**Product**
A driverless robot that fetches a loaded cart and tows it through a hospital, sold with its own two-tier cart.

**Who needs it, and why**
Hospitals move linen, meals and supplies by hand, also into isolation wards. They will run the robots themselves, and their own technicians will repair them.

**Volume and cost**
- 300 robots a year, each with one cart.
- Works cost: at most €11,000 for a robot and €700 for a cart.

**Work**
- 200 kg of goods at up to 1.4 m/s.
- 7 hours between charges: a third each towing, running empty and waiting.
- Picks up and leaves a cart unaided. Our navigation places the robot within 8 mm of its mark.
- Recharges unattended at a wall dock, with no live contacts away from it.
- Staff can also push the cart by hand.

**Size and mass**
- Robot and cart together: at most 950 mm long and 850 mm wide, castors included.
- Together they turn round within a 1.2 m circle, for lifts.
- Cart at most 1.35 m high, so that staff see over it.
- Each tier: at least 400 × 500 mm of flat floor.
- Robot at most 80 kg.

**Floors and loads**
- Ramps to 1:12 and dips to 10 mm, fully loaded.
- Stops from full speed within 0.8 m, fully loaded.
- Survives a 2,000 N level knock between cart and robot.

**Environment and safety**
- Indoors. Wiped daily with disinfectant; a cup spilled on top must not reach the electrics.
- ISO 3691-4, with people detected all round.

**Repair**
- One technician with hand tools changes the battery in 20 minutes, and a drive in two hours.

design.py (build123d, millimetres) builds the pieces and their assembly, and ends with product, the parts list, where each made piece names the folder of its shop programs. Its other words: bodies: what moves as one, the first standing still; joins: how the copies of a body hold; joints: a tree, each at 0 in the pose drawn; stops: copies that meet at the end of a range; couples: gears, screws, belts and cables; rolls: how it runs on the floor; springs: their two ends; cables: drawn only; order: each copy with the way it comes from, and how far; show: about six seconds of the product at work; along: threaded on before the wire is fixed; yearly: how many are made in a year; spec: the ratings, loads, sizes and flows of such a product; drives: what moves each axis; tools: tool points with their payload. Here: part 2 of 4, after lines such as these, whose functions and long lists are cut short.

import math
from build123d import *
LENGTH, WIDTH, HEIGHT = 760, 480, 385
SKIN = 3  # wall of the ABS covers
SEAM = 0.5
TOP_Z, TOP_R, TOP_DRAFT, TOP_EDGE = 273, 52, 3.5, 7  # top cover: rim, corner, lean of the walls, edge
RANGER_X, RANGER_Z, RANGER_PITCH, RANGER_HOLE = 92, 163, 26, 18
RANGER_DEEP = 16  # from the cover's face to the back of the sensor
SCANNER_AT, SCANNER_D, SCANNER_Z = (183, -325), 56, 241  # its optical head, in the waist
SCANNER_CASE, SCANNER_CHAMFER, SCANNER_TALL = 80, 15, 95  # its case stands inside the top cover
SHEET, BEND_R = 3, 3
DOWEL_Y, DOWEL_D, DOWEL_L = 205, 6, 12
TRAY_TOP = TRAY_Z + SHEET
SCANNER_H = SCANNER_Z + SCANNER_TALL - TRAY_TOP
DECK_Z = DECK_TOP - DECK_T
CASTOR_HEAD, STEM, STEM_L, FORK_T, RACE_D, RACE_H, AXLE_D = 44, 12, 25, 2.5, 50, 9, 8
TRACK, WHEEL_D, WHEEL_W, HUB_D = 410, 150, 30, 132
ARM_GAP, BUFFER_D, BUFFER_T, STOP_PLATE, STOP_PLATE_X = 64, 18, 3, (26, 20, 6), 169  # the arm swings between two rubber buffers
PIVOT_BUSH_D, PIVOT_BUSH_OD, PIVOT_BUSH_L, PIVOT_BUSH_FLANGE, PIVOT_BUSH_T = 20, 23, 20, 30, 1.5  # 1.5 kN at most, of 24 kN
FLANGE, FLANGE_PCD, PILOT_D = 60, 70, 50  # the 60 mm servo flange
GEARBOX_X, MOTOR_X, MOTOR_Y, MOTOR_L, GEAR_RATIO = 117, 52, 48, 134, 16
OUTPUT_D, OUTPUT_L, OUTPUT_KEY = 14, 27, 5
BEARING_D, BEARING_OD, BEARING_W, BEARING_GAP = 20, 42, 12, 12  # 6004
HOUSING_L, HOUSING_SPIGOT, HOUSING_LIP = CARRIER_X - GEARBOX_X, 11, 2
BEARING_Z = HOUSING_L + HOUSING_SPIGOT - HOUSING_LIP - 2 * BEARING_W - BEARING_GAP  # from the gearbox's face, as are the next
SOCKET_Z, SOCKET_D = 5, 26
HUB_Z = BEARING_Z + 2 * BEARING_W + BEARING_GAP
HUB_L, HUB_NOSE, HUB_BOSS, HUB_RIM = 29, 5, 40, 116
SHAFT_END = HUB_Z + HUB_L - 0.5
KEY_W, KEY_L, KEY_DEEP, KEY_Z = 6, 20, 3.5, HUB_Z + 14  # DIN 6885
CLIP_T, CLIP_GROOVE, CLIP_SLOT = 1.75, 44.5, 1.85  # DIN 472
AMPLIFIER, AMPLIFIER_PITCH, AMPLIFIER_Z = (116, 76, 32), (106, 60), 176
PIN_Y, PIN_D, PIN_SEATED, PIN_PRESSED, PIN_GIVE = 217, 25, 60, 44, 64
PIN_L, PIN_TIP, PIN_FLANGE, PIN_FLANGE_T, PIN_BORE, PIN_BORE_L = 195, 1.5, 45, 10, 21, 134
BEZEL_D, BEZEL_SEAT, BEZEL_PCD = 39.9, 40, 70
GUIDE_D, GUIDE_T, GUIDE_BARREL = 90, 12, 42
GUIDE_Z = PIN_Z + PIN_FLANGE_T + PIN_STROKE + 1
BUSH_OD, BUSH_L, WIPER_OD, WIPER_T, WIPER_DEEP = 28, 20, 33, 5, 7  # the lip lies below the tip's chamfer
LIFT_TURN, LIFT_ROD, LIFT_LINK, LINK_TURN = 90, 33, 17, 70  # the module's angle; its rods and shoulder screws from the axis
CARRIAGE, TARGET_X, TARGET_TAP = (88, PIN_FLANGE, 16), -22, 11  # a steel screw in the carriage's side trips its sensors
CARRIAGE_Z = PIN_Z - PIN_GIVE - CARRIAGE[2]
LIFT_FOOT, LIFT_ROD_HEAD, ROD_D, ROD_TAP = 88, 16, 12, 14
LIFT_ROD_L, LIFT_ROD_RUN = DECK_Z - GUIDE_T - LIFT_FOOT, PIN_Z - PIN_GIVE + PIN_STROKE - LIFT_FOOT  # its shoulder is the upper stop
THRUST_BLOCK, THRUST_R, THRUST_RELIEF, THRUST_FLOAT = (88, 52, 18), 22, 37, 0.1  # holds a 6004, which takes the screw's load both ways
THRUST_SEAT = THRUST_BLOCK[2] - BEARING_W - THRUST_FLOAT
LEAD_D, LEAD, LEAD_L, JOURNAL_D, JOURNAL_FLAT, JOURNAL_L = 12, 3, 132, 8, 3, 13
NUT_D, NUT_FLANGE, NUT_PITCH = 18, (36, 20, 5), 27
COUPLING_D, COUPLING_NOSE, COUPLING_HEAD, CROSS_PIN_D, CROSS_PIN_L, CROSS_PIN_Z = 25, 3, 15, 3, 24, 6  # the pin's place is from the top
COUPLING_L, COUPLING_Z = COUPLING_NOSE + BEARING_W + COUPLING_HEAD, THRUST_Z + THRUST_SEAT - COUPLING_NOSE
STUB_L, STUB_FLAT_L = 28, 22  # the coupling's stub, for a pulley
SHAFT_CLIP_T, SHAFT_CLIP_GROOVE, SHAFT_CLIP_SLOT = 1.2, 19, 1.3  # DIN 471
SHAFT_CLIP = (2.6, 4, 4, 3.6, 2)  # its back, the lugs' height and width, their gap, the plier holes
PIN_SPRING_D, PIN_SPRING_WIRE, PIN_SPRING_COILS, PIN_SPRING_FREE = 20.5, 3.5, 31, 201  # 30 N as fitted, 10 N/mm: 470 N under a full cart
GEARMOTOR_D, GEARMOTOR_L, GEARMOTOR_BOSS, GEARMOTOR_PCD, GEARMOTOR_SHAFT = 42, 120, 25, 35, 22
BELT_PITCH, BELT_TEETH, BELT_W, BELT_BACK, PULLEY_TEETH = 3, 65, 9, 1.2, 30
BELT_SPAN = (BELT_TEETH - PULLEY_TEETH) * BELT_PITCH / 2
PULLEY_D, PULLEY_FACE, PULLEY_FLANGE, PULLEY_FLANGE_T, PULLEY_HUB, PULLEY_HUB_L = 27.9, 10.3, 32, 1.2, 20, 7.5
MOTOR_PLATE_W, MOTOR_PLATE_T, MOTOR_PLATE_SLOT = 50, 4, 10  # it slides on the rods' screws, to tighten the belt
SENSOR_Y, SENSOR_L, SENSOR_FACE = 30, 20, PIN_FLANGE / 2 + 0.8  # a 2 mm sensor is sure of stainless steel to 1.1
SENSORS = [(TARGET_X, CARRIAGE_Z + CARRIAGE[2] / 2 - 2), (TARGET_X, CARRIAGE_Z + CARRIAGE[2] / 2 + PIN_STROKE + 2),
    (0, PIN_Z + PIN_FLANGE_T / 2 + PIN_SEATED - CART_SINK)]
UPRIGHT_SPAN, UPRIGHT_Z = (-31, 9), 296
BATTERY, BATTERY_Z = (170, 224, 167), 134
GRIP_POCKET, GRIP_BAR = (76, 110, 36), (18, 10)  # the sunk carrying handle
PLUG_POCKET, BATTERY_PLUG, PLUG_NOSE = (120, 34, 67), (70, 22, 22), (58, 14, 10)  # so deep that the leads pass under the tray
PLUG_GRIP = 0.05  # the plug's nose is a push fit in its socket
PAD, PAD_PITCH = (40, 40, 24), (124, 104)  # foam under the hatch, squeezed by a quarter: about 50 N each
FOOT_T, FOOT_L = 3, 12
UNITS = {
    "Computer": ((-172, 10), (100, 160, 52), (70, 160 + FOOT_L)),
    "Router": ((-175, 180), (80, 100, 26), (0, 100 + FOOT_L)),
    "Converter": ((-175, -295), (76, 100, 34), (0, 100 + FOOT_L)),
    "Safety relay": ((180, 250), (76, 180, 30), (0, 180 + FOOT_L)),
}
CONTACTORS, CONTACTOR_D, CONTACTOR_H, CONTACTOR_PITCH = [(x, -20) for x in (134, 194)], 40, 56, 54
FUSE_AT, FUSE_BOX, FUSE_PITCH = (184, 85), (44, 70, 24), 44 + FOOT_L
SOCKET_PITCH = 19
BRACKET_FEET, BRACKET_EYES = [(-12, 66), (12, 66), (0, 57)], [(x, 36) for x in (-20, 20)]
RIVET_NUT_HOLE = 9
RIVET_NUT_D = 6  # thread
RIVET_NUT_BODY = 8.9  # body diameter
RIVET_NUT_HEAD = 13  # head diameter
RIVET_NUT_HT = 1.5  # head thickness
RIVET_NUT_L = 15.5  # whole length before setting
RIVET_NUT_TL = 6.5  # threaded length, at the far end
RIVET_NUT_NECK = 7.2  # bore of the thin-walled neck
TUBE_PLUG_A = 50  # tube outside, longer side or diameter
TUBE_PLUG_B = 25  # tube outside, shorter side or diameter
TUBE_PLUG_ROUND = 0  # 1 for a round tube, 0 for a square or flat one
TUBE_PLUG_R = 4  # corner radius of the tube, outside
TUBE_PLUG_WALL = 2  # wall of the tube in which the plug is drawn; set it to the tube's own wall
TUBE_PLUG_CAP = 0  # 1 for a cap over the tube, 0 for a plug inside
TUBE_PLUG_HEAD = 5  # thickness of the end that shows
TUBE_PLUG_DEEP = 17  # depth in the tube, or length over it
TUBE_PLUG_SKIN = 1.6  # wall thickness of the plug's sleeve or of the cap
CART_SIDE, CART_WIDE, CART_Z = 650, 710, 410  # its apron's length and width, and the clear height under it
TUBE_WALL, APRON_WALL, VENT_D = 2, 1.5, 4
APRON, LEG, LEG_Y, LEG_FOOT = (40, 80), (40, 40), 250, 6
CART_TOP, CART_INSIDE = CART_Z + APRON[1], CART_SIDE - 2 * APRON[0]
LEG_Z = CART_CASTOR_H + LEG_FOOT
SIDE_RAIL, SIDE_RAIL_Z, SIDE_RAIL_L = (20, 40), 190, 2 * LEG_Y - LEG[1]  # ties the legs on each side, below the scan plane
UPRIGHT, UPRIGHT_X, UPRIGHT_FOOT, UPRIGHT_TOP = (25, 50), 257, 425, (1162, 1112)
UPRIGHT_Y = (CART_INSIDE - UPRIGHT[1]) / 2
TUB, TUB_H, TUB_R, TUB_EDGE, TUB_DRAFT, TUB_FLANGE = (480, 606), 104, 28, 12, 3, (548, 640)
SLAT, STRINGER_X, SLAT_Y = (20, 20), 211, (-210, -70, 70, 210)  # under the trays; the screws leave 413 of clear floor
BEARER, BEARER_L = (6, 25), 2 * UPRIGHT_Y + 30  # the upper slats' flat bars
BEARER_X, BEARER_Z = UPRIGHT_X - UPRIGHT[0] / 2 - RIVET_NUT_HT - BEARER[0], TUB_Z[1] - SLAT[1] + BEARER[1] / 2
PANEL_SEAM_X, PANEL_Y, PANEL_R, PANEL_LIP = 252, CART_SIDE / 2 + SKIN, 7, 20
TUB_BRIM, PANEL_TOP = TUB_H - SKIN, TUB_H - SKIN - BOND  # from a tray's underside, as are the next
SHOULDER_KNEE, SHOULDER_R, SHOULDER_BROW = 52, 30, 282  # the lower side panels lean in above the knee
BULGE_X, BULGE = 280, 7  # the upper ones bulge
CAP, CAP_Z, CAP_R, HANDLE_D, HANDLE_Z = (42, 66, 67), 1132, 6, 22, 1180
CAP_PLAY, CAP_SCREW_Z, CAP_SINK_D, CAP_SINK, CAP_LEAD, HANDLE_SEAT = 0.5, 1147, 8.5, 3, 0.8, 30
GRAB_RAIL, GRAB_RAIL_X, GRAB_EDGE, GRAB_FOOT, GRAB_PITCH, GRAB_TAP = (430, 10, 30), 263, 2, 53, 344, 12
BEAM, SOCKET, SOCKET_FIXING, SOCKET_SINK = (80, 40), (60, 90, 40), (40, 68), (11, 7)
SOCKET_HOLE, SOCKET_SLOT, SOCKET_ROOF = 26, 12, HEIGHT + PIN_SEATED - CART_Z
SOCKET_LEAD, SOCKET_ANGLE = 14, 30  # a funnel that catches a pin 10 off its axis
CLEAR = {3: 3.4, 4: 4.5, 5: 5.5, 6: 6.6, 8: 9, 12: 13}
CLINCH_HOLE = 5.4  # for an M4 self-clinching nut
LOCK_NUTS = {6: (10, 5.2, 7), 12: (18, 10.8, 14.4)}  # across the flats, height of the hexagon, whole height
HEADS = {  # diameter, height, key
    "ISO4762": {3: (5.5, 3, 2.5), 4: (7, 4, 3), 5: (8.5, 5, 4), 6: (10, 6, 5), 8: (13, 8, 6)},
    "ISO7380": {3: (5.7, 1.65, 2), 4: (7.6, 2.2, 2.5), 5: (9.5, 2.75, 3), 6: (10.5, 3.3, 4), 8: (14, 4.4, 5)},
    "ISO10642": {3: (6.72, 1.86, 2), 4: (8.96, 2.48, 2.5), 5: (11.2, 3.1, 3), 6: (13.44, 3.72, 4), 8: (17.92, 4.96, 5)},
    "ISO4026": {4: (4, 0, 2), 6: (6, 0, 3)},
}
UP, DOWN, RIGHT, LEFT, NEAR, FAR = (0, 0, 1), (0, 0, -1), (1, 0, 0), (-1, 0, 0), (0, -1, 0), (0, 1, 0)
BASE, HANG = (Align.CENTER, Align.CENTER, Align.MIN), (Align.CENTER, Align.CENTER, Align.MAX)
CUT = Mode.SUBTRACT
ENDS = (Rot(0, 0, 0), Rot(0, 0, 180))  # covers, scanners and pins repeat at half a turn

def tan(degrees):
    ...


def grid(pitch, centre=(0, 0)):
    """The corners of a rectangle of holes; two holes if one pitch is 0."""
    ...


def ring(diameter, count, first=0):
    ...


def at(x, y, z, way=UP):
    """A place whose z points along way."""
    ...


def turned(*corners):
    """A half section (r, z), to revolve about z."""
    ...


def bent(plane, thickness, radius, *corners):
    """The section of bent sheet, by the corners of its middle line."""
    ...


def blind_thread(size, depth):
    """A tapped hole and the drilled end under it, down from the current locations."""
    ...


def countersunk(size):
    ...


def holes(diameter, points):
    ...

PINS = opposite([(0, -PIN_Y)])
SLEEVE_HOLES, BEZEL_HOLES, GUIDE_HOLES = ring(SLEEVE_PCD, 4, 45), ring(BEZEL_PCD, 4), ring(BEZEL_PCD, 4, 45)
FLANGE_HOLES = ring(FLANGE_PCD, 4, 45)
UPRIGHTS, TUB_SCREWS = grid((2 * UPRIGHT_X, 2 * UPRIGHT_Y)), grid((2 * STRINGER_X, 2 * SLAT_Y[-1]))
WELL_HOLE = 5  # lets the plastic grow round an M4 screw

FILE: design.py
# ---- Drive module: z is the wheel's axis, outward
def make_bearing_housing():
    """The outer rings stand still under their load, so they slide in, through a relieved bore."""
    end, seat, pilot = HOUSING_L + HOUSING_SPIGOT, (BEARING_OD + 0.02) / 2, PILOT_D / 2  # H7 for the bearings
    with BuildPart() as housing:
        Box(FLANGE, FLANGE, HOUSING_L, align=BASE)
        revolve(turned((0, HOUSING_L), (pilot - 0.02, HOUSING_L), (pilot - 0.02, end - 0.8), (pilot - 0.82, end), (0, end)), Axis.Z)
        revolve(turned((0, 0), (pilot + 0.5, 0), (pilot, 0.5), (pilot, 4), (seat + 1.3, 4), (seat + 0.5, 4.8), (seat + 0.5, BEARING_Z - 8),
            (seat, BEARING_Z - 6), (seat, end - HOUSING_LIP), (seat - 3, end - HOUSING_LIP), (seat - 3, end), (0, end)), Axis.Z, mode=CUT)
        with Locations((0, 0, BEARING_Z)):
            Cylinder(CLIP_GROOVE / 2, CLIP_SLOT, align=HANG, mode=CUT)
        with Locations(*FLANGE_HOLES):
            Hole(CLEAR[5] / 2)
    return housing.part


SOCKET_DEEP, SHAFT_TAP = OUTPUT_L - SOCKET_Z + 1, 18
OUTPUT_KEY_L, OUTPUT_KEY_Z, OUTPUT_KEYWAY = 16, 17, OUTPUT_D / 2 + 2.3  # DIN 6885
KEYWAY_RELIEF, KEYWAY_RELIEF_W = 19.5, 4  # the groove that the broach runs out into
KEYWAY_END = OUTPUT_L - KEYWAY_RELIEF_W


def make_wheel_shaft():
    seat, r, big = (BEARING_D + 0.01) / 2, (BEARING_D - 0.02) / 2, SOCKET_D / 2  # k5 in the bearings, g6 in the hub
    with BuildPart() as shaft:
        revolve(turned((OUTPUT_D / 2 + 0.5, SOCKET_Z), (big - 0.5, SOCKET_Z), (big, SOCKET_Z + 0.5), (big, BEARING_Z), (seat, BEARING_Z),
            (seat, HUB_Z - 0.5), (r, HUB_Z), (r, SHAFT_END - 1), (r - 1, SHAFT_END), (0, SHAFT_END), (0, SOCKET_Z + SOCKET_DEEP),
            (OUTPUT_D / 2, SOCKET_Z + SOCKET_DEEP), (OUTPUT_D / 2, SOCKET_Z + 0.5)), Axis.Z)
        with BuildSketch(Plane.XY.offset(KEYWAY_END)):
            Circle(KEYWAY_RELIEF / 2)
        extrude(amount=KEYWAY_RELIEF_W, mode=CUT)
        with Locations((0, 0, SHAFT_END)):
            blind_thread(8, SHAFT_TAP)
        with BuildSketch(Plane.YZ.offset(BEARING_D / 2 - KEY_DEEP)):
            with Locations((0, KEY_Z)):
                SlotOverall(KEY_L, KEY_W, rotation=90)
        extrude(amount=KEY_W, mode=CUT)
        with BuildSketch(Plane.XY.offset(SOCKET_Z)):  # keyway for the gearbox's key
            Rectangle(OUTPUT_KEYWAY, OUTPUT_KEY, align=(Align.MIN, Align.CENTER))
        extrude(amount=KEYWAY_END - SOCKET_Z, mode=CUT)
    return shaft.part


def tube(outside, bore, length):
    with BuildPart() as piece:
        Cylinder(outside / 2, length, align=BASE)
        Cylinder(bore / 2, length, align=BASE, mode=CUT)
    return piece.part


def make_bearing_spacer():
    return tube(SOCKET_D - 1, BEARING_D + 0.1, BEARING_GAP)


HUB_KEYWAY, HUB_HOLE_D, HUB_HOLES = BEARING_D / 2 + 2.8, 24, ring((HUB_RIM + HUB_BOSS) / 2, 6)


def make_wheel_hub():
    r, rim, out = BEARING_D / 2, HUB_D / 2, HUB_NOSE + WHEEL_W
    with BuildPart() as hub:
        revolve(turned((r + 0.5, 0), (SOCKET_D / 2 + 2, 0), (SOCKET_D / 2 + 2, HUB_NOSE), (rim, HUB_NOSE), (rim, out), (HUB_RIM / 2, out),
            (HUB_RIM / 2, HUB_L), (r + 0.5, HUB_L), (r, HUB_L - 0.5), (r, 0.5)), Axis.Z)
        Box(HUB_KEYWAY, KEY_W, HUB_L, align=(Align.MIN, Align.CENTER, Align.MIN), mode=CUT)
        with Locations(*HUB_HOLES):
            Hole(HUB_HOLE_D / 2)
    return hub.part


def make_tyre():
    with BuildPart() as tyre:
        with Locations((0, 0, HUB_NOSE)):
            Cylinder(WHEEL_D / 2, WHEEL_W, align=BASE)
        fillet(tyre.edges().filter_by(GeomType.CIRCLE), 4)
        Hole(HUB_D / 2)
    return tyre.part


# ---- Pin module: z is the pin's axis, the rods lie on x
LIFT_RODS, LIFT_LINKS = grid((2 * LIFT_ROD, 0)), ring(2 * LIFT_LINK, 2, LINK_TURN)
GEARMOTOR_HOLES = ring(GEARMOTOR_PCD, 4, 45)
PLAY, LINK_HOLE = 0.06, 6.5  # of the pin in its bushes; round a shoulder screw


def make_coupling_pin():
    r, big, bore = (PIN_D - PLAY) / 2, PIN_FLANGE / 2, PIN_BORE / 2
    with BuildPart() as pin:
        revolve(turned((bore, 0), (big, 0), (big, PIN_FLANGE_T), (r, PIN_FLANGE_T), (r, PIN_L - PIN_TIP), (r - PIN_TIP, PIN_L), (0, PIN_L),
            (0, PIN_BORE_L), (bore, PIN_BORE_L)), Axis.Z)
        with Locations(*LIFT_LINKS):
            Hole(2.5)
    return pin.part


GUIDE_L, GUIDE_FLANGE = HEIGHT - GUIDE_Z, DECK_Z - GUIDE_T - GUIDE_Z


def make_pin_housing():
    bore, seal, deck = BUSH_OD / 2, WIPER_OD / 2, GUIDE_FLANGE + GUIDE_T
    with BuildPart() as housing:
        revolve(turned((bore + 0.5, 0), (GUIDE_BARREL / 2, 0), (GUIDE_BARREL / 2, GUIDE_FLANGE), (GUIDE_D / 2, GUIDE_FLANGE), (GUIDE_D / 2, deck),
            (BEZEL_D / 2, deck), (BEZEL_D / 2, GUIDE_L - 0.5), (BEZEL_D / 2 - 0.5, GUIDE_L), (seal + 0.5, GUIDE_L), (seal, GUIDE_L - 1),
            (seal, GUIDE_L - WIPER_DEEP), (bore + 0.5, GUIDE_L - WIPER_DEEP), (bore, GUIDE_L - WIPER_DEEP - 0.5), (bore, 0.5)), Axis.Z)
        with Locations(*GUIDE_HOLES):
            Hole(3)
        with Locations(*[(x, y, deck) for x, y in LIFT_RODS]):
            countersunk(5)
    return housing.part


def make_lift_rod():
    r, big = ROD_D / 2, LIFT_ROD_HEAD / 2
    with BuildPart() as rod:
        revolve(turned((0, 0), (r - 0.8, 0), (r, 0.8), (r, LIFT_ROD_RUN), (big, LIFT_ROD_RUN), (big, LIFT_ROD_L - 0.5), (big - 0.5, LIFT_ROD_L),
            (0, LIFT_ROD_L)), Axis.Z)
        with Locations(at(0, 0, LIFT_ROD_L), at(0, 0, 0, DOWN)):
            blind_thread(5, ROD_TAP)
    return rod.part


CARRIAGE_PLAY, NUT_SEAT, STOP_TUBE = 0.3, NUT_D + 0.25, (16, 13)
TARGET = at(TARGET_X, CARRIAGE[1] / 2, CARRIAGE[2] / 2, FAR)


def make_lift_carriage():
    sink = HEADS["ISO10642"][4][0] / 2
    with BuildPart() as carriage:
        with BuildSketch():
            RectangleRounded(*CARRIAGE[:2], 12)
            holes(ROD_D + CARRIAGE_PLAY, LIFT_RODS)
            holes(NUT_SEAT, [(0, 0)])
            holes(LINK_HOLE, LIFT_LINKS)
            holes(3, grid((NUT_PITCH, 0)))
        extrude(amount=CARRIAGE[2])
        with Locations(TARGET):
            blind_thread(4, TARGET_TAP)
            Cone(0, sink, sink, align=HANG, mode=CUT)
    return carriage.part


def make_carriage_stop():
    return tube(*STOP_TUBE, CARRIAGE_Z - LIFT_FOOT)


THRUST_BORE = BEARING_OD + 0.02  # H7 for the bearing


def make_thrust_block():
    """Joins the rods' lower ends, and holds the screw's bearing."""
    high = THRUST_BLOCK[2]
    with BuildPart() as block:
        with BuildSketch():
            RectangleRounded(*THRUST_BLOCK[:2], THRUST_R)
            holes(THRUST_RELIEF, [(0, 0)])
            holes(CLEAR[5], LIFT_RODS)
        extrude(amount=high)
        with Locations((0, 0, high)):
            Cylinder(THRUST_BORE / 2, high - THRUST_SEAT, align=HANG, mode=CUT)
            Cone(THRUST_BORE / 2, THRUST_BORE / 2 + 0.5, 0.5, align=HANG, mode=CUT)
    return block.part


def make_gearmotor_plate():
    with BuildPart() as plate:
        with BuildSketch():
            RectangleRounded(*THRUST_BLOCK[:2], THRUST_R)
            with Locations((0, -BELT_SPAN / 2)):
                SlotCenterToCenter(BELT_SPAN, MOTOR_PLATE_W, rotation=90)
            with Locations(*LIFT_RODS):
                SlotOverall(MOTOR_PLATE_SLOT, CLEAR[5], rotation=90, mode=CUT)
            holes(2 * JOURNAL_D, [(0, 0)])
            holes(GEARMOTOR_BOSS + 0.3, [(0, -BELT_SPAN)])
            holes(CLEAR[4], [(x, y - BELT_SPAN) for x, y in GEARMOTOR_HOLES])
        extrude(amount=MOTOR_PLATE_T)
    return plate.part


def make_sensor_bracket():
    """Its base keeps the bearing in the thrust block; its upright holds the three sensors, and the loom is tied to its top."""
    y, (left, right) = SENSOR_Y + SHEET / 2, UPRIGHT_SPAN
    with BuildPart() as bracket:
        extrude(bent(Plane.YZ.offset(left), SHEET, BEND_R, (0, -SHEET / 2), (y, -SHEET / 2), (y, UPRIGHT_Z - LIFT_FOOT)), amount=right - left, dir=RIGHT)
        with BuildSketch():
            RectangleRounded(THRUST_BLOCK[0], PIN_FLANGE, 12)
        extrude(amount=-SHEET)
        for diameter, points in ((THRUST_RELIEF, [(0, 0)]), (CLEAR[5], LIFT_RODS)):
            with Locations(*points):
                Hole(diameter / 2)
        with Locations(*[at(x, y, z - LIFT_FOOT, FAR) for x, z in SENSORS]):
            Hole(4)
        with Locations(*[at(x, y, UPRIGHT_Z - LIFT_FOOT - 8, FAR) for x in (left + 10, right - 10)]):
            Hole(2.5)
    return bracket.part


JOURNAL_REAM, JOURNAL_DRILL = JOURNAL_L + 1, JOURNAL_L + 3


def make_shaft_coupling():
    """Carries the lead screw on the bearing, and a pulley on its stub."""
    seat, big, neck, stub = (BEARING_D + 0.01) / 2, COUPLING_D / 2, COUPLING_NOSE + BEARING_W, JOURNAL_D / 2 - 0.01  # k5; h7
    with BuildPart() as coupling:
        revolve(turned((0, -STUB_L), (stub - 0.4, -STUB_L), (stub, 0.4 - STUB_L), (stub, 0), (seat - 0.3, 0), (seat, 0.3), (seat, neck), (big, neck),
            (big, COUPLING_L), (0, COUPLING_L)), Axis.Z)
        with BuildSketch(Plane.XY.offset(COUPLING_NOSE)):
            Circle(big)
            Circle(SHAFT_CLIP_GROOVE / 2, mode=CUT)
        extrude(amount=-SHAFT_CLIP_SLOT, mode=CUT)
        with Locations((JOURNAL_FLAT + JOURNAL_D / 2, 0, -STUB_L)):  # for the pulley's set screw
            Box(JOURNAL_D, JOURNAL_D, STUB_FLAT_L, align=BASE, mode=CUT)
        with Locations((0, 0, COUPLING_L)):
            Hole(JOURNAL_D / 2, JOURNAL_REAM)
            Hole(JOURNAL_D / 2 - 0.1, JOURNAL_DRILL)
        with Locations(at(0, 0, COUPLING_L - CROSS_PIN_Z, RIGHT)):
            Hole(CROSS_PIN_D / 2)
    return coupling.part


PIN_SPRING_L = PIN_GIVE + PIN_BORE_L


def make_pin_spring():
    return tube(PIN_SPRING_D, PIN_SPRING_D - 2 * PIN_SPRING_WIRE, PIN_SPRING_L)


# ---- The cart's frame. Tubes run along z; of those that lie level, y is up
def box_tube(section, length, wall=TUBE_WALL, centred=False):
    with BuildPart() as bar:
        with BuildSketch():
            RectangleRounded(*section, 2 * wall)
            RectangleRounded(section[0] - 2 * wall, section[1] - 2 * wall, wall, mode=CUT)
        extrude(amount=length / 2 if centred else length, both=centred)
    return bar.part


APRON_VENTS, SIDE_RAIL_VENT = [at(0, -APRON[1] / 2, z, NEAR) for z in (-LEG_Y, LEG_Y)], at(0, -SIDE_RAIL[1] / 2, 0, NEAR)
STRINGER_TAPS, SLAT_TAPS = [[at(0, SLAT[1] / 2, z, FAR) for z in (-half, half)] for half in (SLAT_Y[-1], STRINGER_X)]
BEARER_SEAT, CAP_SEAT = [at(-UPRIGHT[0] / 2, 0, z - UPRIGHT_FOOT, LEFT) for z in (BEARER_Z, CAP_SCREW_Z)]
BEARER_HOLES = [at(0, y, 0, LEFT) for y in (-UPRIGHT_Y, UPRIGHT_Y)]


def apron(length):
    """Mitred at both ends; +x is its outside."""
    with BuildPart() as bar:
        add(box_tube(APRON, length + APRON[0], APRON_WALL, centred=True))
        for end in (-1, 1):
            split(bisect_by=Plane((APRON[0] / 2, 0, end * length / 2), z_dir=(1, 0, -end)))
        with Locations(*APRON_VENTS):
            Hole(VENT_D / 2, APRON_WALL)
    return bar.part


def make_cart_apron():  # along each side
    return apron(CART_SIDE)


def make_cart_end_apron():
    return apron(CART_WIDE)


def make_cart_leg():
    return box_tube(LEG, CART_Z - LEG_Z)


def make_cart_foot():
    """Closes a leg, and carries the weld nut for the castor's stem."""
    with BuildPart() as foot:
        with BuildSketch():
            RectangleRounded(*LEG, 2 * TUBE_WALL)
            Circle(CLEAR[STEM] / 2, mode=CUT)
        extrude(amount=LEG_FOOT)
    return foot.part


def make_cart_side_rail():
    with BuildPart() as rail:
        add(box_tube(SIDE_RAIL, SIDE_RAIL_L, centred=True))
        with Locations(SIDE_RAIL_VENT):
            Hole(VENT_D / 2, TUBE_WALL)
    return rail.part


def slat(length, taps):
    with BuildPart() as bar:
        add(box_tube(SLAT, length, centred=True))
        with Locations(*taps):
            Hole(2, TUBE_WALL)
    return bar.part


def make_cart_stringer():  # under the lower tray
    return slat(CART_INSIDE, STRINGER_TAPS)


def make_cart_slat():  # under the upper tray
    return slat(2 * BEARER_X, SLAT_TAPS)


def make_cart_bearer():
    with BuildPart() as bearer:
        Box(BEARER[0], BEARER_L, BEARER[1], align=(Align.MIN, Align.CENTER, Align.CENTER))
        with Locations(*BEARER_HOLES):
            Hole(CLEAR[6] / 2)
    return bearer.part


def upright(top):
    with BuildPart() as bar:
        add(box_tube(UPRIGHT, top - UPRIGHT_FOOT))
        with Locations(BEARER_SEAT):
            Hole(RIVET_NUT_HOLE / 2, TUBE_WALL)
    return bar.part


def make_cart_near_upright():
    with BuildPart() as bar:
        add(upright(UPRIGHT_TOP[0]))
        with Locations(CAP_SEAT):
            Hole(2, TUBE_WALL)
    return bar.part


def make_cart_far_upright():
    return upright(UPRIGHT_TOP[1])


SOCKET_SCREWS = [p for pin in PINS for p in grid(SOCKET_FIXING, pin)]


def make_cart_beam():
    """A channel along the middle, with both sockets under it."""
    x = (BEAM[0] - SHEET) / 2
    with BuildPart() as beam:
        extrude(bent(Plane.XZ, SHEET, BEND_R, (-x, BEAM[1]), (-x, SHEET / 2), (x, SHEET / 2), (x, BEAM[1])), amount=CART_INSIDE / 2, both=True)
        with Locations(*SOCKET_SCREWS):
            Hole(CLEAR[6] / 2)
    return beam.part


def socket_outline(wide, slot):
    with BuildSketch() as outline:
        SlotOverall(wide + slot, wide, rotation=90) if slot else Circle(wide / 2)
    return outline.sketch


def socket(slot):
    """Its mouth lies at z = 0; the pin bears on its roof."""
    with BuildPart() as block:
        Box(*SOCKET, align=BASE)
        extrude(socket_outline(SOCKET_HOLE, slot), amount=SOCKET_ROOF, mode=CUT)
        extrude(socket_outline(SOCKET_HOLE + 2 * SOCKET_LEAD * tan(SOCKET_ANGLE), slot), amount=SOCKET_LEAD, taper=SOCKET_ANGLE, mode=CUT)
        with Locations(*level(grid(SOCKET_FIXING), 0, DOWN)):
            CounterBoreHole(CLEAR[6] / 2, SOCKET_SINK[0] / 2, SOCKET_SINK[1])
    return block.part


def make_round_socket():  # takes the pull
    return socket(0)


def make_slotted_socket():  # stops the yaw
    return socket(SOCKET_SLOT)

# ---- The cart's trays, from their underside. The side flanges fall outward by the draft of the panels under them
def flange_plane(z, side=1):
    return Plane((side * PANEL_SEAM_X, 0, z), x_dir=(1, 0, -side * tan(TUB_DRAFT)), z_dir=(side * tan(TUB_DRAFT), 0, 1))


GRAB_SEAT = flange_plane(TUB_H).location * Pos(GRAB_RAIL_X - PANEL_SEAM_X, 0, 0)
GRAB_HOLES = [GRAB_SEAT * Pos(*p) for p in grid((0, GRAB_PITCH))]
UPRIGHT_WAY = (UPRIGHT[0] + 1, UPRIGHT[1] + 1)


def tub_body(inset=0, more=0):
    """A tray's outside or inside, under a slab whose underside is that of the flange; more carries the slab on past the trimmed edge."""
    brim, grow = TUB_BRIM + inset, inset * tan(TUB_DRAFT) - inset
    with BuildPart() as body:
        with BuildSketch(Plane.XY.offset(TUB_H + SKIN + more)):
            Rectangle(TUB_FLANGE[0] + 2 * more, TUB_FLANGE[1] + 2 * more)
        extrude(amount=-TUB_H)
        with BuildSketch(Plane.XZ):
            x, z = CART_SIDE, brim - (CART_SIDE - PANEL_SEAM_X) * tan(TUB_DRAFT)
            Polygon((-x, 0), (x, 0), (x, z), (PANEL_SEAM_X, brim), (-PANEL_SEAM_X, brim), (-x, z), align=None)
        extrude(amount=CART_SIDE, both=True, mode=CUT)
        with BuildSketch(Plane.XY.offset(brim)):
            RectangleRounded(TUB[0] + 2 * grow, TUB[1] + 2 * grow, TUB_R + grow)
        extrude(amount=-TUB_BRIM, taper=TUB_DRAFT)
        flange = body.faces().filter_by(Plane.XY).sort_by(Axis.Z)[1]
        fillet(flange.inner_wires()[0].edges(), SKIN + inset)
        fillet(body.edges().group_by(Axis.Z)[0], TUB_EDGE - inset)
    return body.part


def tub_plan():
    """The flange as it is trimmed, with the ways for the uprights."""
    with BuildSketch() as plan:
        RectangleRounded(*TUB_FLANGE, PANEL_R)
        with Locations(*UPRIGHTS):
            RectangleRounded(*UPRIGHT_WAY, 2 * TUBE_WALL + 0.5, mode=CUT)
    return plan.sketch


def make_cart_tray():
    with BuildPart() as tray:
        add(tub_body(0, 1))
        add(tub_body(SKIN, 2), mode=CUT)
        extrude(tub_plan(), amount=2 * TUB_H, mode=Mode.INTERSECT)
        with Locations(*TUB_SCREWS):
            Hole(WELL_HOLE / 2)
        with Locations(*on(ENDS, *GRAB_HOLES)):
            Hole(CLEAR[5] / 2, 2 * SKIN)
    return tray.part


def shoulder_section(inset=0, more=0):
    """The lower side panel's outside or inside, in x and z, running on above its lip."""
    slope = (PANEL_Y - SHOULDER_BROW) / (PANEL_TOP - SHOULDER_KNEE)
    x0, x1, knee = PANEL_SEAM_X + SEAM - more, PANEL_Y - inset, SHOULDER_KNEE - inset * math.tan(math.atan(slope) / 2)
    with BuildSketch() as section:
        Polygon((x0, SEAM - more), (x1, SEAM - more), (x1, knee), (x1 - (TUB_H - knee) * slope, TUB_H), (x0, TUB_H), align=None)
        fillet(section.vertices().group_by(Axis.Y)[1], SHOULDER_R - inset)
    return section.sketch


def bulge_section(inset=0, more=0):
    """The same of the upper side panel, which reaches down over the slats."""
    half = (PANEL_TOP + SLAT[1]) / 2
    radius = (half**2 + BULGE**2) / (2 * BULGE)
    with BuildSketch() as section:
        with Locations((BULGE_X + BULGE - radius, PANEL_TOP - half)), Locations(Rot(0, 0, 180)):
            Circle(radius - inset)
        with Locations((PANEL_SEAM_X + SEAM - more, -SLAT[1] - more)):
            Rectangle(radius, TUB_H + SLAT[1] + more, align=(Align.MIN, Align.MIN), mode=Mode.INTERSECT)
    return section.sketch


def panel_body(section, inset=0, more=0):
    """A right side panel's outside or inside; more carries it on past its trimmed edges."""
    with BuildPart() as body:
        extrude(Plane.XZ * section(inset, more), amount=CART_SIDE, both=True)
        split(bisect_by=flange_plane(PANEL_TOP - inset), keep=Keep.BOTTOM)
        for end in (-1, 1):
            split(bisect_by=Plane((PANEL_SEAM_X, end * (PANEL_Y - inset), 0), z_dir=(tan(TUB_DRAFT), end, 0)), keep=Keep.BOTTOM)
        open_sides = body.faces().sort_by(Axis.X)[0].edges() + body.faces().sort_by(Axis.Z)[0].edges()
        fillet([edge for edge in body.edges() if edge not in open_sides and (edge.length < PANEL_Y or edge.center().Z > 0.8 * PANEL_TOP)], PANEL_R - inset)
    return body.part


def side_panel(section):
    """Its lip is bonded under the tray's flange, and notched round the uprights."""
    with BuildPart() as panel:
        add(panel_body(section))
        add(panel_body(section, SKIN, 1), mode=CUT)
        with Locations(*level(UPRIGHTS[2:], PANEL_TOP)):
            Box(*UPRIGHT_WAY, 4 * SKIN, mode=CUT)
        with Locations(*GRAB_HOLES):
            Hole(CLEAR[5] / 2, 3 * SKIN)
    return panel.part


def make_cart_lower_side_panel():
    return side_panel(shoulder_section)


def make_cart_upper_side_panel():
    return side_panel(bulge_section)


END_PANEL_L = 2 * (PANEL_SEAM_X - SEAM)


def end_panel_line(bottom, foot, inset=SKIN / 2, more=0):
    """The corners of an end panel's section, in y and z. Both lips flare by the draft."""
    y, low, high, slope = inset - PANEL_Y, bottom + inset, PANEL_TOP - inset, tan(TUB_DRAFT)
    return [(foot + more - PANEL_Y, low - more * slope), (y, low + (foot - inset) * slope), (y, high - (PANEL_LIP - inset) * slope),
        (PANEL_LIP + more - PANEL_Y, high + more * slope)]


def end_panel(bottom, foot):
    """Drawn at the near end; its upper lip is bonded under the tray's flange."""
    with BuildPart() as panel:
        extrude(bent(Plane.YZ, SKIN, PANEL_R - SKIN, *end_panel_line(bottom, foot, more=1)), amount=END_PANEL_L / 2, both=True)
        with Locations(*[(0, y, z) for y, z in end_panel_line(bottom, foot)[::3]]):  # the lips are trimmed parallel to the face
            Box(END_PANEL_L, SKIN, 2 * SKIN, align=(Align.CENTER, Align.MIN, Align.CENTER), mode=CUT)
    return panel.part


# Lower edge and lower lip: the lower panel's lip lies over the apron, and the upper one's reaches the uprights
END_PANELS = {"lower": (SEAM, PANEL_LIP), "upper": (-SLAT[1], PANEL_Y - CART_INSIDE / 2 - 2 * SEAM)}


def make_cart_lower_end_panel():
    return end_panel(*END_PANELS["lower"])


def make_cart_upper_end_panel():
    return end_panel(*END_PANELS["upper"])


GRAB_TAPS = [at(x, y, 0, DOWN) for x, y in grid((0, GRAB_PITCH))]


def grab_rail_blank():
    long, thick, high = GRAB_RAIL
    with BuildPart() as rail:
        with BuildSketch(Plane.YZ) as arch:
            Trapezoid(long, high, 30, align=(Align.CENTER, Align.MIN))
            Trapezoid(long - 2 * GRAB_FOOT, high - thick, 50, align=(Align.CENTER, Align.MIN), mode=CUT)
            fillet(arch.vertices().group_by(Axis.Y)[1], 15)
            fillet(arch.vertices().group_by(Axis.Y)[-1], 60)
            fillet([v for v in arch.vertices() if abs(v.X) > long / 2 - 1], GRAB_EDGE + 1)
        extrude(amount=thick / 2, both=True)
    return rail.part


def make_grab_rail():
    """A low arch on each side of a tray."""
    with BuildPart() as rail:
        add(grab_rail_blank())
        fillet(rail.faces().filter_by(Axis.X).edges(), GRAB_EDGE)
        with Locations(*GRAB_TAPS):
            blind_thread(5, GRAB_TAP)
    return rail.part


def cap_socket():
    """Its play lies outboard, since the screw draws the cap's inboard wall against the upright."""
    with BuildSketch() as socket:
        with Locations((CAP_PLAY / 2, 0)):
            RectangleRounded(UPRIGHT[0] + CAP_PLAY, UPRIGHT[1] + CAP_PLAY, 2 * TUBE_WALL + CAP_PLAY / 2)
    return socket.sketch


def make_handle_cap():
    """Sits on an upright, with the handle toward -x."""
    with BuildPart() as cap:
        Box(*CAP, align=BASE)
        fillet(cap.edges().filter_by(Axis.Z) + cap.edges().group_by(Axis.Z)[-1], CAP_R)
        extrude(cap_socket(), amount=UPRIGHT_TOP[0] - CAP_Z, mode=CUT)
        with Locations(at(-CAP[0] / 2, 0, HANDLE_Z - CAP_Z, LEFT)):
            Hole(HANDLE_D / 2, HANDLE_SEAT)
        for axis in (Axis.Z, Axis.X):
            chamfer(cap.faces().sort_by(axis)[0].inner_wires()[0].edges(), CAP_LEAD)
        with Locations(at(-CAP[0] / 2, 0, CAP_SCREW_Z - CAP_Z, LEFT)):
            CounterBoreHole(CLEAR[4] / 2, CAP_SINK_D / 2, CAP_SINK, CAP[0] / 2)
    return cap.part


HANDLE_L = 2 * (UPRIGHT_X + HANDLE_SEAT - SEAM) - CAP[0]


def make_handle_bar():
    return tube(HANDLE_D, HANDLE_D - 2 * TUBE_WALL, HANDLE_L)


# ---- Bought: fasteners, bearings, seals
def make_screw(name):
    standard, size = name.split(" M")
    size, length = map(int, size.split("x"))
    head, high, key = HEADS[standard][size]
    r, big = size / 2, head / 2
    shape = {
        "ISO4762": [(r, 0), (big, 0), (big, high * 0.9), (big - high * 0.1, high), (0, high)],
        "ISO7380": [(r, 0), (big, 0), (big, high * 0.15), (big * 0.8, high * 0.6), (big * 0.5, high), (0, high)],
        "ISO10642": [(r, -high), (big, 0), (0, 0)],
        "ISO4026": [(r, 0), (0, 0)],
    }[standard]
    with BuildPart() as screw:
        revolve(turned((0, -length), (r * 0.8, -length), (r, 0.2 * r - length), *shape), Axis.Z)
        with BuildSketch(Plane.XY.offset(shape[-1][1])):
            RegularPolygon(key / 2, 6, major_radius=False)
        extrude(amount=-0.35 * size, mode=CUT)
    return screw.part


def make_nut(bore, flats, high):
    with BuildPart() as nut:
        with BuildSketch():
            RegularPolygon(flats / 2, 6, major_radius=False)
            Circle(bore / 2, mode=CUT)
        extrude(amount=high)
    return nut.part


def make_lock_nut(size):
    flats, body, high = LOCK_NUTS[size]
    with BuildPart() as nut:
        add(make_nut(size, flats, body))
        revolve(turned((size / 2, body), (flats / 2 - 0.5, body), (0.4 * flats, high), (size / 2, high)), Axis.Z)
    return nut.part


def make_rivet_nut_nut():
    with BuildPart() as nut:
        Cylinder(RIVET_NUT_HEAD / 2, RIVET_NUT_HT, align=(Align.CENTER, Align.CENTER, Align.MIN))
        Cylinder(RIVET_NUT_BODY / 2, RIVET_NUT_L - RIVET_NUT_HT, align=(Align.CENTER, Align.CENTER, Align.MAX))
        chamfer(nut.faces().sort_by(Axis.Z)[0].edges(), 0.4)
        with Locations((0, 0, (RIVET_NUT_HT - RIVET_NUT_L) / 2 - 0.3)):
            with PolarLocations(RIVET_NUT_BODY / 2, 24):  # straight knurl
                Box(0.3, 0.06 * RIVET_NUT_BODY, RIVET_NUT_L - RIVET_NUT_HT - 0.6, mode=Mode.SUBTRACT)
        Cylinder(RIVET_NUT_D / 2, 3 * RIVET_NUT_L, mode=Mode.SUBTRACT)
        with Locations((0, 0, RIVET_NUT_HT - RIVET_NUT_L + RIVET_NUT_TL)):  # the neck that folds
            Cylinder(RIVET_NUT_NECK / 2, RIVET_NUT_L, align=(Align.CENTER, Align.CENTER, Align.MIN), mode=Mode.SUBTRACT)
    return nut.part


def tube_plug_helper(inset, z, height):
    """A slice of the tube's outline, set in by inset."""
    with BuildPart() as slice:
        with BuildSketch(Plane.XY.offset(z)):
            if TUBE_PLUG_ROUND:
                Circle(TUBE_PLUG_A / 2 - inset)
            else:
                RectangleRounded(TUBE_PLUG_A - 2 * inset, TUBE_PLUG_B - 2 * inset, max(TUBE_PLUG_R - inset, 0.5))
        extrude(amount=height)
    return slice.part


def make_tube_plug_plug():
    with BuildPart() as plug:
        if TUBE_PLUG_CAP:  # a soft sleeve, closed at the end
            add(tube_plug_helper(-TUBE_PLUG_SKIN, -TUBE_PLUG_DEEP, TUBE_PLUG_DEEP + TUBE_PLUG_HEAD))
            fillet(plug.faces().sort_by(Axis.Z)[-1].edges(), TUBE_PLUG_SKIN * 0.8)
            add(tube_plug_helper(0, -TUBE_PLUG_DEEP, TUBE_PLUG_DEEP), mode=Mode.SUBTRACT)
        else:
            add(tube_plug_helper(0, 0, TUBE_PLUG_HEAD))
            fillet(plug.faces().sort_by(Axis.Z)[-1].edges(), TUBE_PLUG_HEAD * 0.4)
            sleeve = TUBE_PLUG_WALL + 1.2  # the ribs fill the room between sleeve and tube
            add(tube_plug_helper(sleeve, -TUBE_PLUG_DEEP, TUBE_PLUG_DEEP))
            for k in range(4):
                add(tube_plug_helper(TUBE_PLUG_WALL, -TUBE_PLUG_DEEP * (k + 1) / 4.6, 0.9))
            add(tube_plug_helper(sleeve + TUBE_PLUG_SKIN, -TUBE_PLUG_DEEP, TUBE_PLUG_DEEP), mode=Mode.SUBTRACT)
    return plug.part


def make_clinch_nut():
    with BuildPart() as nut:
        revolve(turned((2, -0.9), (CLINCH_HOLE / 2, -0.9), (CLINCH_HOLE / 2, 0), (3.95, 0), (3.95, 2), (2, 2)), Axis.Z)
    return nut.part


def make_key(width, length):
    with BuildPart() as key:
        with BuildSketch(Plane.YZ):
            SlotOverall(length, width, rotation=90)
        extrude(amount=width)
    return key.part


def make_inner_ring():
    return tube(27, BEARING_D, BEARING_W)


def make_outer_ring():
    """With the balls and both seals, which lie back from the faces."""
    with BuildPart() as outer:
        revolve(turned((13.55, 0.5), (17.5, 0.5), (17.5, 0), (BEARING_OD / 2, 0), (BEARING_OD / 2, BEARING_W), (17.5, BEARING_W),
            (17.5, BEARING_W - 0.5), (13.55, BEARING_W - 0.5)), Axis.Z)
    return outer.part


def make_circlip():
    with BuildPart() as clip:
        add(tube(CLIP_GROOVE, CLIP_GROOVE - 8.2, CLIP_T))
        with Locations((0, -CLIP_GROOVE / 2)):
            Box(7, 12, 3 * CLIP_T, mode=CUT)
    return clip.part


def make_shaft_circlip():
    inner, (back, lug, wide, gap, hole) = SHAFT_CLIP_GROOVE / 2, SHAFT_CLIP
    across = gap / 2 + wide / 2
    with BuildPart() as clip:
        with BuildSketch() as flat:
            with Locations((0, 0.2 * back)):
                Circle(inner + 0.8 * back)  # off centre: the ring thins toward its lugs
            with Locations((-across, -0.6 * inner), (across, -0.6 * inner)):
                Rectangle(wide, inner + lug, align=(Align.CENTER, Align.MAX))
            Circle(inner + lug, mode=Mode.INTERSECT)
            Circle(inner, mode=CUT)
            Rectangle(gap, inner + 2 * lug, align=(Align.CENTER, Align.MAX), mode=CUT)
            fillet(flat.vertices(), 0.15 * back)
            holes(hole, grid((2 * across, 0), (0, -math.sqrt((inner + lug - hole) ** 2 - across**2))))
        extrude(amount=SHAFT_CLIP_T)
    return clip.part


def make_cross_pin():
    """One end lies on z = 0, and it runs down."""
    wall, slot = 0.6, 0.36
    with BuildPart() as pin:
        Cylinder(CROSS_PIN_D / 2, CROSS_PIN_L, align=HANG)
        chamfer(pin.edges().filter_by(GeomType.CIRCLE), wall, wall / 2)
        Hole(CROSS_PIN_D / 2 - wall)
        with Locations((0, -CROSS_PIN_D / 2)):
            Box(slot, CROSS_PIN_D, CROSS_PIN_L, align=HANG, mode=CUT)
    return pin.part


def make_dowel():
    with BuildPart() as dowel:
        Cylinder(DOWEL_D / 2, DOWEL_L, align=BASE)
        chamfer(dowel.edges().filter_by(GeomType.CIRCLE), 0.6)
    return dowel.part


def make_buffer():
    """Stuck on at z = 0."""
    with BuildPart() as buffer:
        Cone(BUFFER_D / 2 - 1.5, BUFFER_D / 2, BUFFER_T, align=HANG)
    return buffer.part


def make_pivot_bush():
    """Its flange seats on z = 0."""
    bore, r, big = PIVOT_BUSH_D / 2, PIVOT_BUSH_OD / 2, PIVOT_BUSH_FLANGE / 2
    with BuildPart() as bush:
        revolve(turned((bore, -PIVOT_BUSH_L), (r - 0.7, -PIVOT_BUSH_L), (r, 1.2 - PIVOT_BUSH_L), (r, 0), (big, 0), (big, PIVOT_BUSH_T),
            (bore + 0.45, PIVOT_BUSH_T), (bore, PIVOT_BUSH_T - 0.45)), Axis.Z)
    return bush.part


def make_shoulder_screw(long):
    with BuildPart() as screw:
        revolve(turned((0, -9.5), (2.5, -9.5), (2.5, 0), (3, 0), (3, long), (5, long), (5, long + 4.5), (0, long + 4.5)), Axis.Z)
        with BuildSketch(Plane.XY.offset(long + 4.5)):
            RegularPolygon(1.5, 6, major_radius=False)
        extrude(amount=-2.4, mode=CUT)
    return screw.part


def make_grommet(hole, bore, flange, lip):
    """In a 3 mm panel below z = 0."""
    with BuildPart() as grommet:
        revolve(turned((bore / 2, lip), (flange / 2, lip), (flange / 2, 0), (hole / 2, 0), (hole / 2, -SHEET), (flange / 2, -SHEET),
            (flange / 2, -SHEET - lip), (bore / 2, -SHEET - lip)), Axis.Z)
    return grommet.part


def make_wiper():
    """As sold: the lip closes on the pin."""
    out, lip = WIPER_OD / 2, PIN_D / 2 - 0.5
    with BuildPart() as wiper:
        revolve(turned((PIN_D / 2 + 0.5, 0), (out, 0), (out, WIPER_T), (lip, WIPER_T), (lip, WIPER_T - 1)), Axis.Z)
    return wiper.part


# ---- Bought: castors. The head seats on z = 0, and the wheel trails toward -y
def make_castor_head():
    crown = 2 * FORK_T + RACE_H
    with BuildPart() as head:
        revolve(turned((0, STEM_L), (STEM / 2 - 1, STEM_L), (STEM / 2, STEM_L - 1), (STEM / 2, 0), (CASTOR_HEAD / 2, 0), (23, -6.8), (5, -6.8),
            (5, -crown - 0.2), (7.5, -crown - 0.2), (5, -crown - 2.5), (0, -crown - 2.5)), Axis.Z)
    return head.part


def make_castor_fork(wheel, high, trail, hub):
    top, axle = -FORK_T - RACE_H, wheel / 2 - high
    with BuildPart() as fork:
        with BuildSketch(Plane.XZ):  # pressed sheet: a crown and two legs
            with Locations((0, top - high)):
                RectangleRounded(hub + 2 * FORK_T, 2 * high, 2.5 * FORK_T)
                RectangleRounded(hub, 2 * high - 2 * FORK_T, 1.5 * FORK_T, mode=CUT)
        extrude(amount=wheel, both=True)
        with BuildSketch(Plane.YZ) as leg:
            Polygon((RACE_D / 2, top), (-RACE_D / 2, top), (-trail - 11, axle), (-trail - 5, axle - 11), (8 - trail, axle - 9),
                (RACE_D / 2, top - RACE_H), align=None)
            fillet(leg.vertices().sort_by(Axis.Y)[:3], 6)
        extrude(amount=wheel, both=True, mode=Mode.INTERSECT)
        with Locations((0, 0, top)):  # lower ball race
            Cone(RACE_D / 2, 23, RACE_H / 2, align=BASE)
            Cylinder(5.1, 3 * RACE_H, mode=CUT)
        with Locations(at(0, -trail, axle, RIGHT)):
            Cylinder(AXLE_D / 2, hub + 2 * FORK_T + 13)
        for way in (LEFT, RIGHT):  # bolt head and nut
            with BuildSketch(Plane((way[0] * (hub / 2 + FORK_T), -trail, axle), z_dir=way)):
                RegularPolygon(6.5, 6, major_radius=False)
            extrude(amount=5)
    return fork.part


def make_castor_wheel(diameter, width, hub):
    with BuildPart() as wheel:
        Cylinder(diameter / 2, width)
        fillet(wheel.edges().filter_by(GeomType.CIRCLE), 6)
        with Locations((0, 0, width / 2), (0, 0, -width / 2)):
            Cylinder(diameter / 3, width / 2, mode=CUT)
        Cylinder(9, hub - 0.4)
        Hole(AXLE_D / 2 + 0.1)
    return wheel.part


# ---- Bought: drives. The gearbox's output face lies on z = 0, and its input looks along +x
BEVEL_Z = MOTOR_X - GEARBOX_X


def make_gearbox_case():
    with BuildPart() as case:
        with BuildSketch():
            RectangleRounded(FLANGE, FLANGE, 3)
        extrude(amount=-12)
        Cylinder(FLANGE / 2 - 1, -BEVEL_Z, align=HANG)
        Cylinder(PILOT_D / 2 - 0.02, 3, align=BASE)
        with BuildSketch(Plane.YZ.offset(-FLANGE / 2)):
            with Locations((0, BEVEL_Z)):
                RectangleRounded(FLANGE, FLANGE, 3)
        extrude(amount=FLANGE / 2 + MOTOR_Y)
        with Locations(*FLANGE_HOLES, *[at(MOTOR_Y, y, BEVEL_Z + z, RIGHT) for y, z in FLANGE_HOLES]):
            Cylinder(2.5, 12, align=HANG, mode=CUT)
        revolve(turned((0, 3), (8.6, 3), (8.6, -14), (24.2, -14), (24.2, -34.4), (8.6, -34.4), (8.6, BEVEL_Z + 12), (0, BEVEL_Z + 12)),
            Axis.Z, mode=CUT)
        with Locations(at(MOTOR_Y, 0, BEVEL_Z, RIGHT)):
            Cylinder(PILOT_D / 2, 4, align=HANG, mode=CUT)
            Cylinder(12.1, MOTOR_Y + 12, align=HANG, mode=CUT)
        with Locations(at(MOTOR_Y - 14, 0, BEVEL_Z, RIGHT)):  # the input's bearing
            Cylinder(18.1, 8.2, mode=CUT)
    return case.part


def make_gearbox_output():
    """Shaft, planet carrier and key."""
    with BuildPart() as output:
        revolve(turned((0, OUTPUT_L), (OUTPUT_D / 2 - 0.5, OUTPUT_L), (OUTPUT_D / 2 - 0.01, OUTPUT_L - 0.5), (OUTPUT_D / 2 - 0.01, 4), (8.5, 4),
            (8.5, -14.2), (24, -14.2), (24, -34.2), (8.5, -34.2), (8.5, BEVEL_Z + 12.5), (0, BEVEL_Z + 12.5)), Axis.Z)
        with Locations((OUTPUT_D / 2 - 3, 0, OUTPUT_KEY_Z)):
            add(make_key(OUTPUT_KEY, OUTPUT_KEY_L))
    return output.part


def make_gearbox_input():
    """Keyed hub, its bearing and the bevel pinion, down from the input face."""
    with BuildPart() as hub:
        revolve(turned((OUTPUT_D / 2, -4.2), (12, -4.2), (12, -10), (18, -10), (18, -18), (12, -18), (12, -MOTOR_Y - 11.8), (0, -MOTOR_Y - 11.8),
            (0, -OUTPUT_L - 3), (OUTPUT_D / 2, -OUTPUT_L - 3)), Axis.Z)
        Box(OUTPUT_KEY, OUTPUT_KEYWAY, OUTPUT_L, align=(Align.CENTER, Align.MIN, Align.MAX), mode=CUT)
    return hub.part


MOTOR_PLUGS = (-MOTOR_L + 34, -MOTOR_L + 12)  # power and brake; encoder


def make_motor_case():
    with BuildPart() as case:
        with BuildSketch():
            RectangleRounded(FLANGE, FLANGE, 3)
        extrude(amount=-8)
        with BuildSketch() as section:  # stator and brake, with the corners cleared for the screws
            Rectangle(FLANGE, FLANGE)
            chamfer(section.vertices(), 18)
        extrude(amount=24 - MOTOR_L)
        Cylinder(FLANGE / 2 - 3, MOTOR_L, align=HANG)  # encoder cap
        Cylinder(PILOT_D / 2 - 0.02, 3, align=BASE)
        with Locations(*[(0, FLANGE / 2, z) for z in MOTOR_PLUGS]):
            Box(18, 20, 16)
        with Locations(*FLANGE_HOLES):
            Hole(CLEAR[5] / 2)
        revolve(turned((0, 3), (7.1, 3), (7.1, -14), (16.5, -14), (16.5, -70), (7.1, -70), (7.1, -88), (22.2, -88), (22.2, -94), (7.1, -94),
            (7.1, 10 - MOTOR_L), (0, 10 - MOTOR_L)), Axis.Z, mode=CUT)
    return case.part


def make_motor_rotor():
    """Shaft, key, magnets and brake disc."""
    r = OUTPUT_D / 2
    with BuildPart() as rotor:
        revolve(turned((0, OUTPUT_L), (r, OUTPUT_L), (r, -14.2), (16, -14.2), (16, -69.8), (r, -69.8), (r, -88.2), (22, -88.2), (22, -93.8),
            (r, -93.8), (r, 11 - MOTOR_L), (0, 11 - MOTOR_L)), Axis.Z)
        with Locations((r - 3, 0, OUTPUT_KEY_Z)):
            add(make_key(OUTPUT_KEY, OUTPUT_KEY_L))
    return rotor.part


def make_gearmotor_case():
    """Gear head, motor and encoder cap."""
    r, boss = GEARMOTOR_D / 2, GEARMOTOR_BOSS / 2
    with BuildPart() as case:
        revolve(turned((4.1, 2.5), (boss, 2.5), (boss, 0), (r, 0), (r, -41), (r - 0.5, -41), (r - 0.5, -42), (r - 0.1, -42), (r - 0.1, 12 - GEARMOTOR_L),
            (r - 2, 12 - GEARMOTOR_L), (r - 2, -GEARMOTOR_L), (0, -GEARMOTOR_L), (0, -12), (7, -12), (7, -7), (4.1, -7)), Axis.Z)
        with Locations(*GEARMOTOR_HOLES):
            Cylinder(2, 8, align=HANG, mode=CUT)
    return case.part


def make_gearmotor_shaft():
    r = JOURNAL_D / 2 - 0.01
    with BuildPart() as shaft:
        revolve(turned((0, GEARMOTOR_SHAFT), (r - 0.4, GEARMOTOR_SHAFT), (r, GEARMOTOR_SHAFT - 0.4), (r, -7.1), (6.9, -7.1), (6.9, -11.9), (0, -11.9)), Axis.Z)
        with Locations((JOURNAL_FLAT + JOURNAL_D / 2, 0, 5)):
            Box(JOURNAL_D, JOURNAL_D, GEARMOTOR_SHAFT, align=BASE, mode=CUT)
    return shaft.part


TOOTH_CIRCLE, TOOTH_D, GROOVE_D = PULLEY_D - 0.6, 1.6, 2
PULLEY_L = PULLEY_HUB_L + PULLEY_FACE + 2 * PULLEY_FLANGE_T
PULLEY_TAPS = [at(x, y, PULLEY_HUB_L / 2, out) for x, y, out in ((PULLEY_HUB / 2, 0, RIGHT), (0, PULLEY_HUB / 2, FAR))]


def make_pulley():
    """The hub's end lies on z = 0."""
    with BuildPart() as pulley:
        Cylinder(PULLEY_HUB / 2, PULLEY_HUB_L, align=BASE)
        with Locations((0, 0, PULLEY_HUB_L), (0, 0, PULLEY_L - PULLEY_FLANGE_T)):
            Cylinder(PULLEY_FLANGE / 2, PULLEY_FLANGE_T, align=BASE)
        with BuildSketch(Plane.XY.offset(PULLEY_HUB_L + PULLEY_FLANGE_T)):
            Circle(PULLEY_D / 2)
            holes(GROOVE_D, ring(TOOTH_CIRCLE, PULLEY_TEETH))
        extrude(amount=PULLEY_FACE)
        Hole(JOURNAL_D / 2)
        with Locations(*PULLEY_TAPS):
            Cylinder(2, PULLEY_HUB / 2, align=HANG, mode=CUT)
    return pulley.part


def make_belt():
    """Round one pulley at the origin, and one along x."""
    runs = [((k + 0.5) * BELT_PITCH, side * TOOTH_CIRCLE / 2) for k in range(int(BELT_SPAN // BELT_PITCH)) for side in (-1, 1)]
    first_half = [(x, y) for x, y in ring(TOOTH_CIRCLE, PULLEY_TEETH) if x < 0]
    second_half = [(BELT_SPAN + x, y) for x, y in ring(TOOTH_CIRCLE, PULLEY_TEETH, 90) if x > -1]
    with BuildPart() as belt:
        with BuildSketch():
            with Locations((BELT_SPAN / 2, 0)):
                SlotCenterToCenter(BELT_SPAN, PULLEY_D + 2 * BELT_BACK)
                SlotCenterToCenter(BELT_SPAN, PULLEY_D, mode=CUT)
            with Locations(*runs, *first_half, *second_half):
                Circle(TOOTH_D / 2)
        extrude(amount=BELT_W / 2, both=True)
    return belt.part


def make_lead_screw():
    with BuildPart() as screw:
        Cylinder(JOURNAL_D / 2 - 0.01, JOURNAL_L, align=HANG)
        with Locations(at(0, 0, -CROSS_PIN_Z, RIGHT)):
            Hole(CROSS_PIN_D / 2)
        Cylinder(LEAD_D / 2, LEAD_L, align=BASE)
    return screw.part


def make_lead_nut():
    with BuildPart() as nut:
        with BuildSketch():
            RectangleRounded(*NUT_FLANGE[:2], 6)
            holes(CLEAR[3], grid((NUT_PITCH, 0)))
        extrude(amount=-NUT_FLANGE[2])
        Cylinder(NUT_D / 2, CARRIAGE[2], align=BASE)
        Hole(LEAD_D / 2 + 0.05)
    return nut.part


def make_limit_sensor():
    with BuildPart() as sensor:
        Cylinder(4, SENSOR_L - 2, align=BASE)
        Cylinder(3, SENSOR_L, align=BASE)
    return sensor.part


# ---- Bought: electrics
def make_unit(name):
    """A cased unit on the tray: a row of sockets faces the middle of the robot, and a foot at each end is screwed from above."""
    place, (wide, long, high), pitch = UNITS[name]
    with BuildPart() as unit:
        with BuildSketch():
            RectangleRounded(wide, long, 4)
        extrude(amount=high)
        with BuildSketch():
            RectangleRounded(pitch[0] + 20, long + 2 * FOOT_L, 4)
            holes(CLEAR[4], grid(pitch))
        extrude(amount=FOOT_T)
        with Locations((-math.copysign(wide / 2, place[0]), 0, high / 2 - 2)), GridLocations(0, SOCKET_PITCH, 1, int(long // 20)):
            Box(12, 14, 11, mode=CUT)
        if high > 30:  # cooling fins
            with Locations((0, 0, high)), GridLocations(10, 0, int(wide // 10) - 1, 1):
                Box(6, long, high / 3, mode=CUT)
    return unit.part


def make_contactor():
    with BuildPart() as contactor:
        with BuildSketch():
            SlotCenterToCenter(CONTACTOR_PITCH, 14, rotation=90)
        extrude(amount=FOOT_T)
        Cylinder(CONTACTOR_D / 2, CONTACTOR_H, align=BASE)
        with Locations((0, 0, CONTACTOR_H)):
            Box(CONTACTOR_D - 6, 2, 10, align=BASE)
            with GridLocations(0, 20, 1, 2):  # terminal studs
                Cylinder(5, 5, align=BASE)
        with GridLocations(0, CONTACTOR_PITCH, 1, 2):
            Hole(CLEAR[4] / 2)
    return contactor.part


def make_fuse_holder():
    with BuildPart() as holder:
        Box(*FUSE_BOX, align=BASE)
        chamfer(holder.edges().group_by(Axis.Z)[-1], 4)
        with BuildSketch():
            SlotCenterToCenter(FUSE_PITCH, FOOT_L)
            holes(CLEAR[4], grid((FUSE_PITCH, 0)))
        extrude(amount=FOOT_T)
    return holder.part


PLUG_AT = (0, (BATTERY[1] - PLUG_POCKET[1]) / 2, BATTERY[2] - PLUG_POCKET[2])


def make_battery():
    with BuildPart() as battery:
        Box(*BATTERY, align=BASE)
        fillet(battery.edges().filter_by(Axis.Z), 6)
        with Locations((0, 0, BATTERY[2])):
            Box(*GRIP_POCKET, align=HANG, mode=CUT)
        with BuildSketch(Plane.XZ):
            with Locations((0, BATTERY[2] - GRIP_BAR[1] / 2)):
                RectangleRounded(*GRIP_BAR, 4)
        extrude(amount=GRIP_POCKET[1] / 2, both=True)
        with Locations(PLUG_AT):  # the socket is sunk, so no pole is bare
            Box(*PLUG_POCKET, align=BASE, mode=CUT)
            Box(*PLUG_NOSE, align=HANG, mode=CUT)
    return battery.part


def make_battery_plug():
    with BuildPart() as plug:
        Box(*BATTERY_PLUG, align=BASE)
        fillet(plug.edges().filter_by(Axis.Z), 3)
        wide, thick, deep = PLUG_NOSE
        Box(wide + PLUG_GRIP, thick + PLUG_GRIP, deep, align=HANG)
        chamfer(plug.edges().group_by(Axis.Z)[0], 1)
    return plug.part


def make_battery_pad():
    with BuildPart() as pad:
        Box(*PAD, align=HANG)
    return pad.part


LUG_T, LUG_L = 0.8, 14


def make_ring_terminal():
    with BuildPart() as terminal:
        with BuildSketch():
            Circle(3.3)
            Rectangle(LUG_L - 5, 3, align=(Align.MAX, Align.CENTER))
            Circle(1.6, mode=CUT)
        extrude(amount=LUG_T)
        with Locations(at(-LUG_L, 0, 2.1, RIGHT)):  # crimp barrel
            Cylinder(2.1, 7, align=BASE)
    return terminal.part


def make_amplifier():
    long, wide, high = AMPLIFIER
    with BuildPart() as amplifier:
        Box(long, wide, 3, align=BASE)
        Box(long - 22, wide, high, align=BASE)
        with Locations((0, 0, 18)), GridLocations(long - 22, 22, 2, 3):  # sockets at both ends
            Box(10, 17, 12, mode=CUT)
        with Locations(*grid(AMPLIFIER_PITCH)):
            Hole(CLEAR[4] / 2)
    return amplifier.part


def make_scanner():
    """Stands head down on the tray, with its back toward +y."""
    with BuildPart() as scanner:
        with BuildSketch() as plan:
            Rectangle(SCANNER_CASE, SCANNER_CASE)
            chamfer(plan.vertices().group_by(Axis.Y)[0], SCANNER_CHAMFER)
            fillet(plan.vertices(), 4)
        extrude(amount=SCANNER_H)
        Cylinder(SCANNER_D / 2, TRAY_TOP - TOP_Z, align=HANG)
        with Locations(*[at(x, SCANNER_CASE / 2, z, FAR) for x, z in BRACKET_EYES]):
            Cylinder(2, 7, align=HANG, mode=CUT)
    return scanner.part


def make_scanner_window():
    with BuildPart() as window:
        Cylinder(SCANNER_D / 2, TOP_Z - SCANNER_Z, align=BASE)
        fillet(window.edges().group_by(Axis.Z)[0], 3)
    return window.part


def make_ranger():
    """Two transducers that look through the cover at z = 0."""
    with BuildPart() as ranger:
        with Locations((0, 0, -RANGER_DEEP)):
            Box(48, 22, 10, align=BASE)
        with Locations(*[(x, 0, 0.5) for x, _ in grid((RANGER_PITCH, 0))]):
            Cylinder(RANGER_HOLE / 2 - 1.5, SKIN + 4, align=HANG)
            Cylinder(RANGER_HOLE / 2 - 3, 1, align=HANG, mode=CUT)
    return ranger.part


CONTACT_KEY = (3, 16, 2)  # a rib on the contacts' carrier lies in the end of the barrel


def make_stop_body():
    with BuildPart() as body:
        revolve(turned((0, -13), (11, -13), (11, 0), (22, 0), (22, 1.5), (15, 1.5), (15, 10), (14, 11), (9.2, 11), (9.2, 5), (0, 5)), Axis.Z)
        with Locations((0, 0, -13)):
            Box(*CONTACT_KEY, align=BASE, mode=CUT)
    return body.part


def make_stop_head():
    with BuildPart() as head:
        with Locations((0, 0, 17)):
            Cylinder(20, 14, align=BASE)
        fillet(head.edges().group_by(Axis.Z)[-1], 9)
        with Locations((0, 0, 10)):
            Cylinder(9, 8, align=BASE)
    return head.part
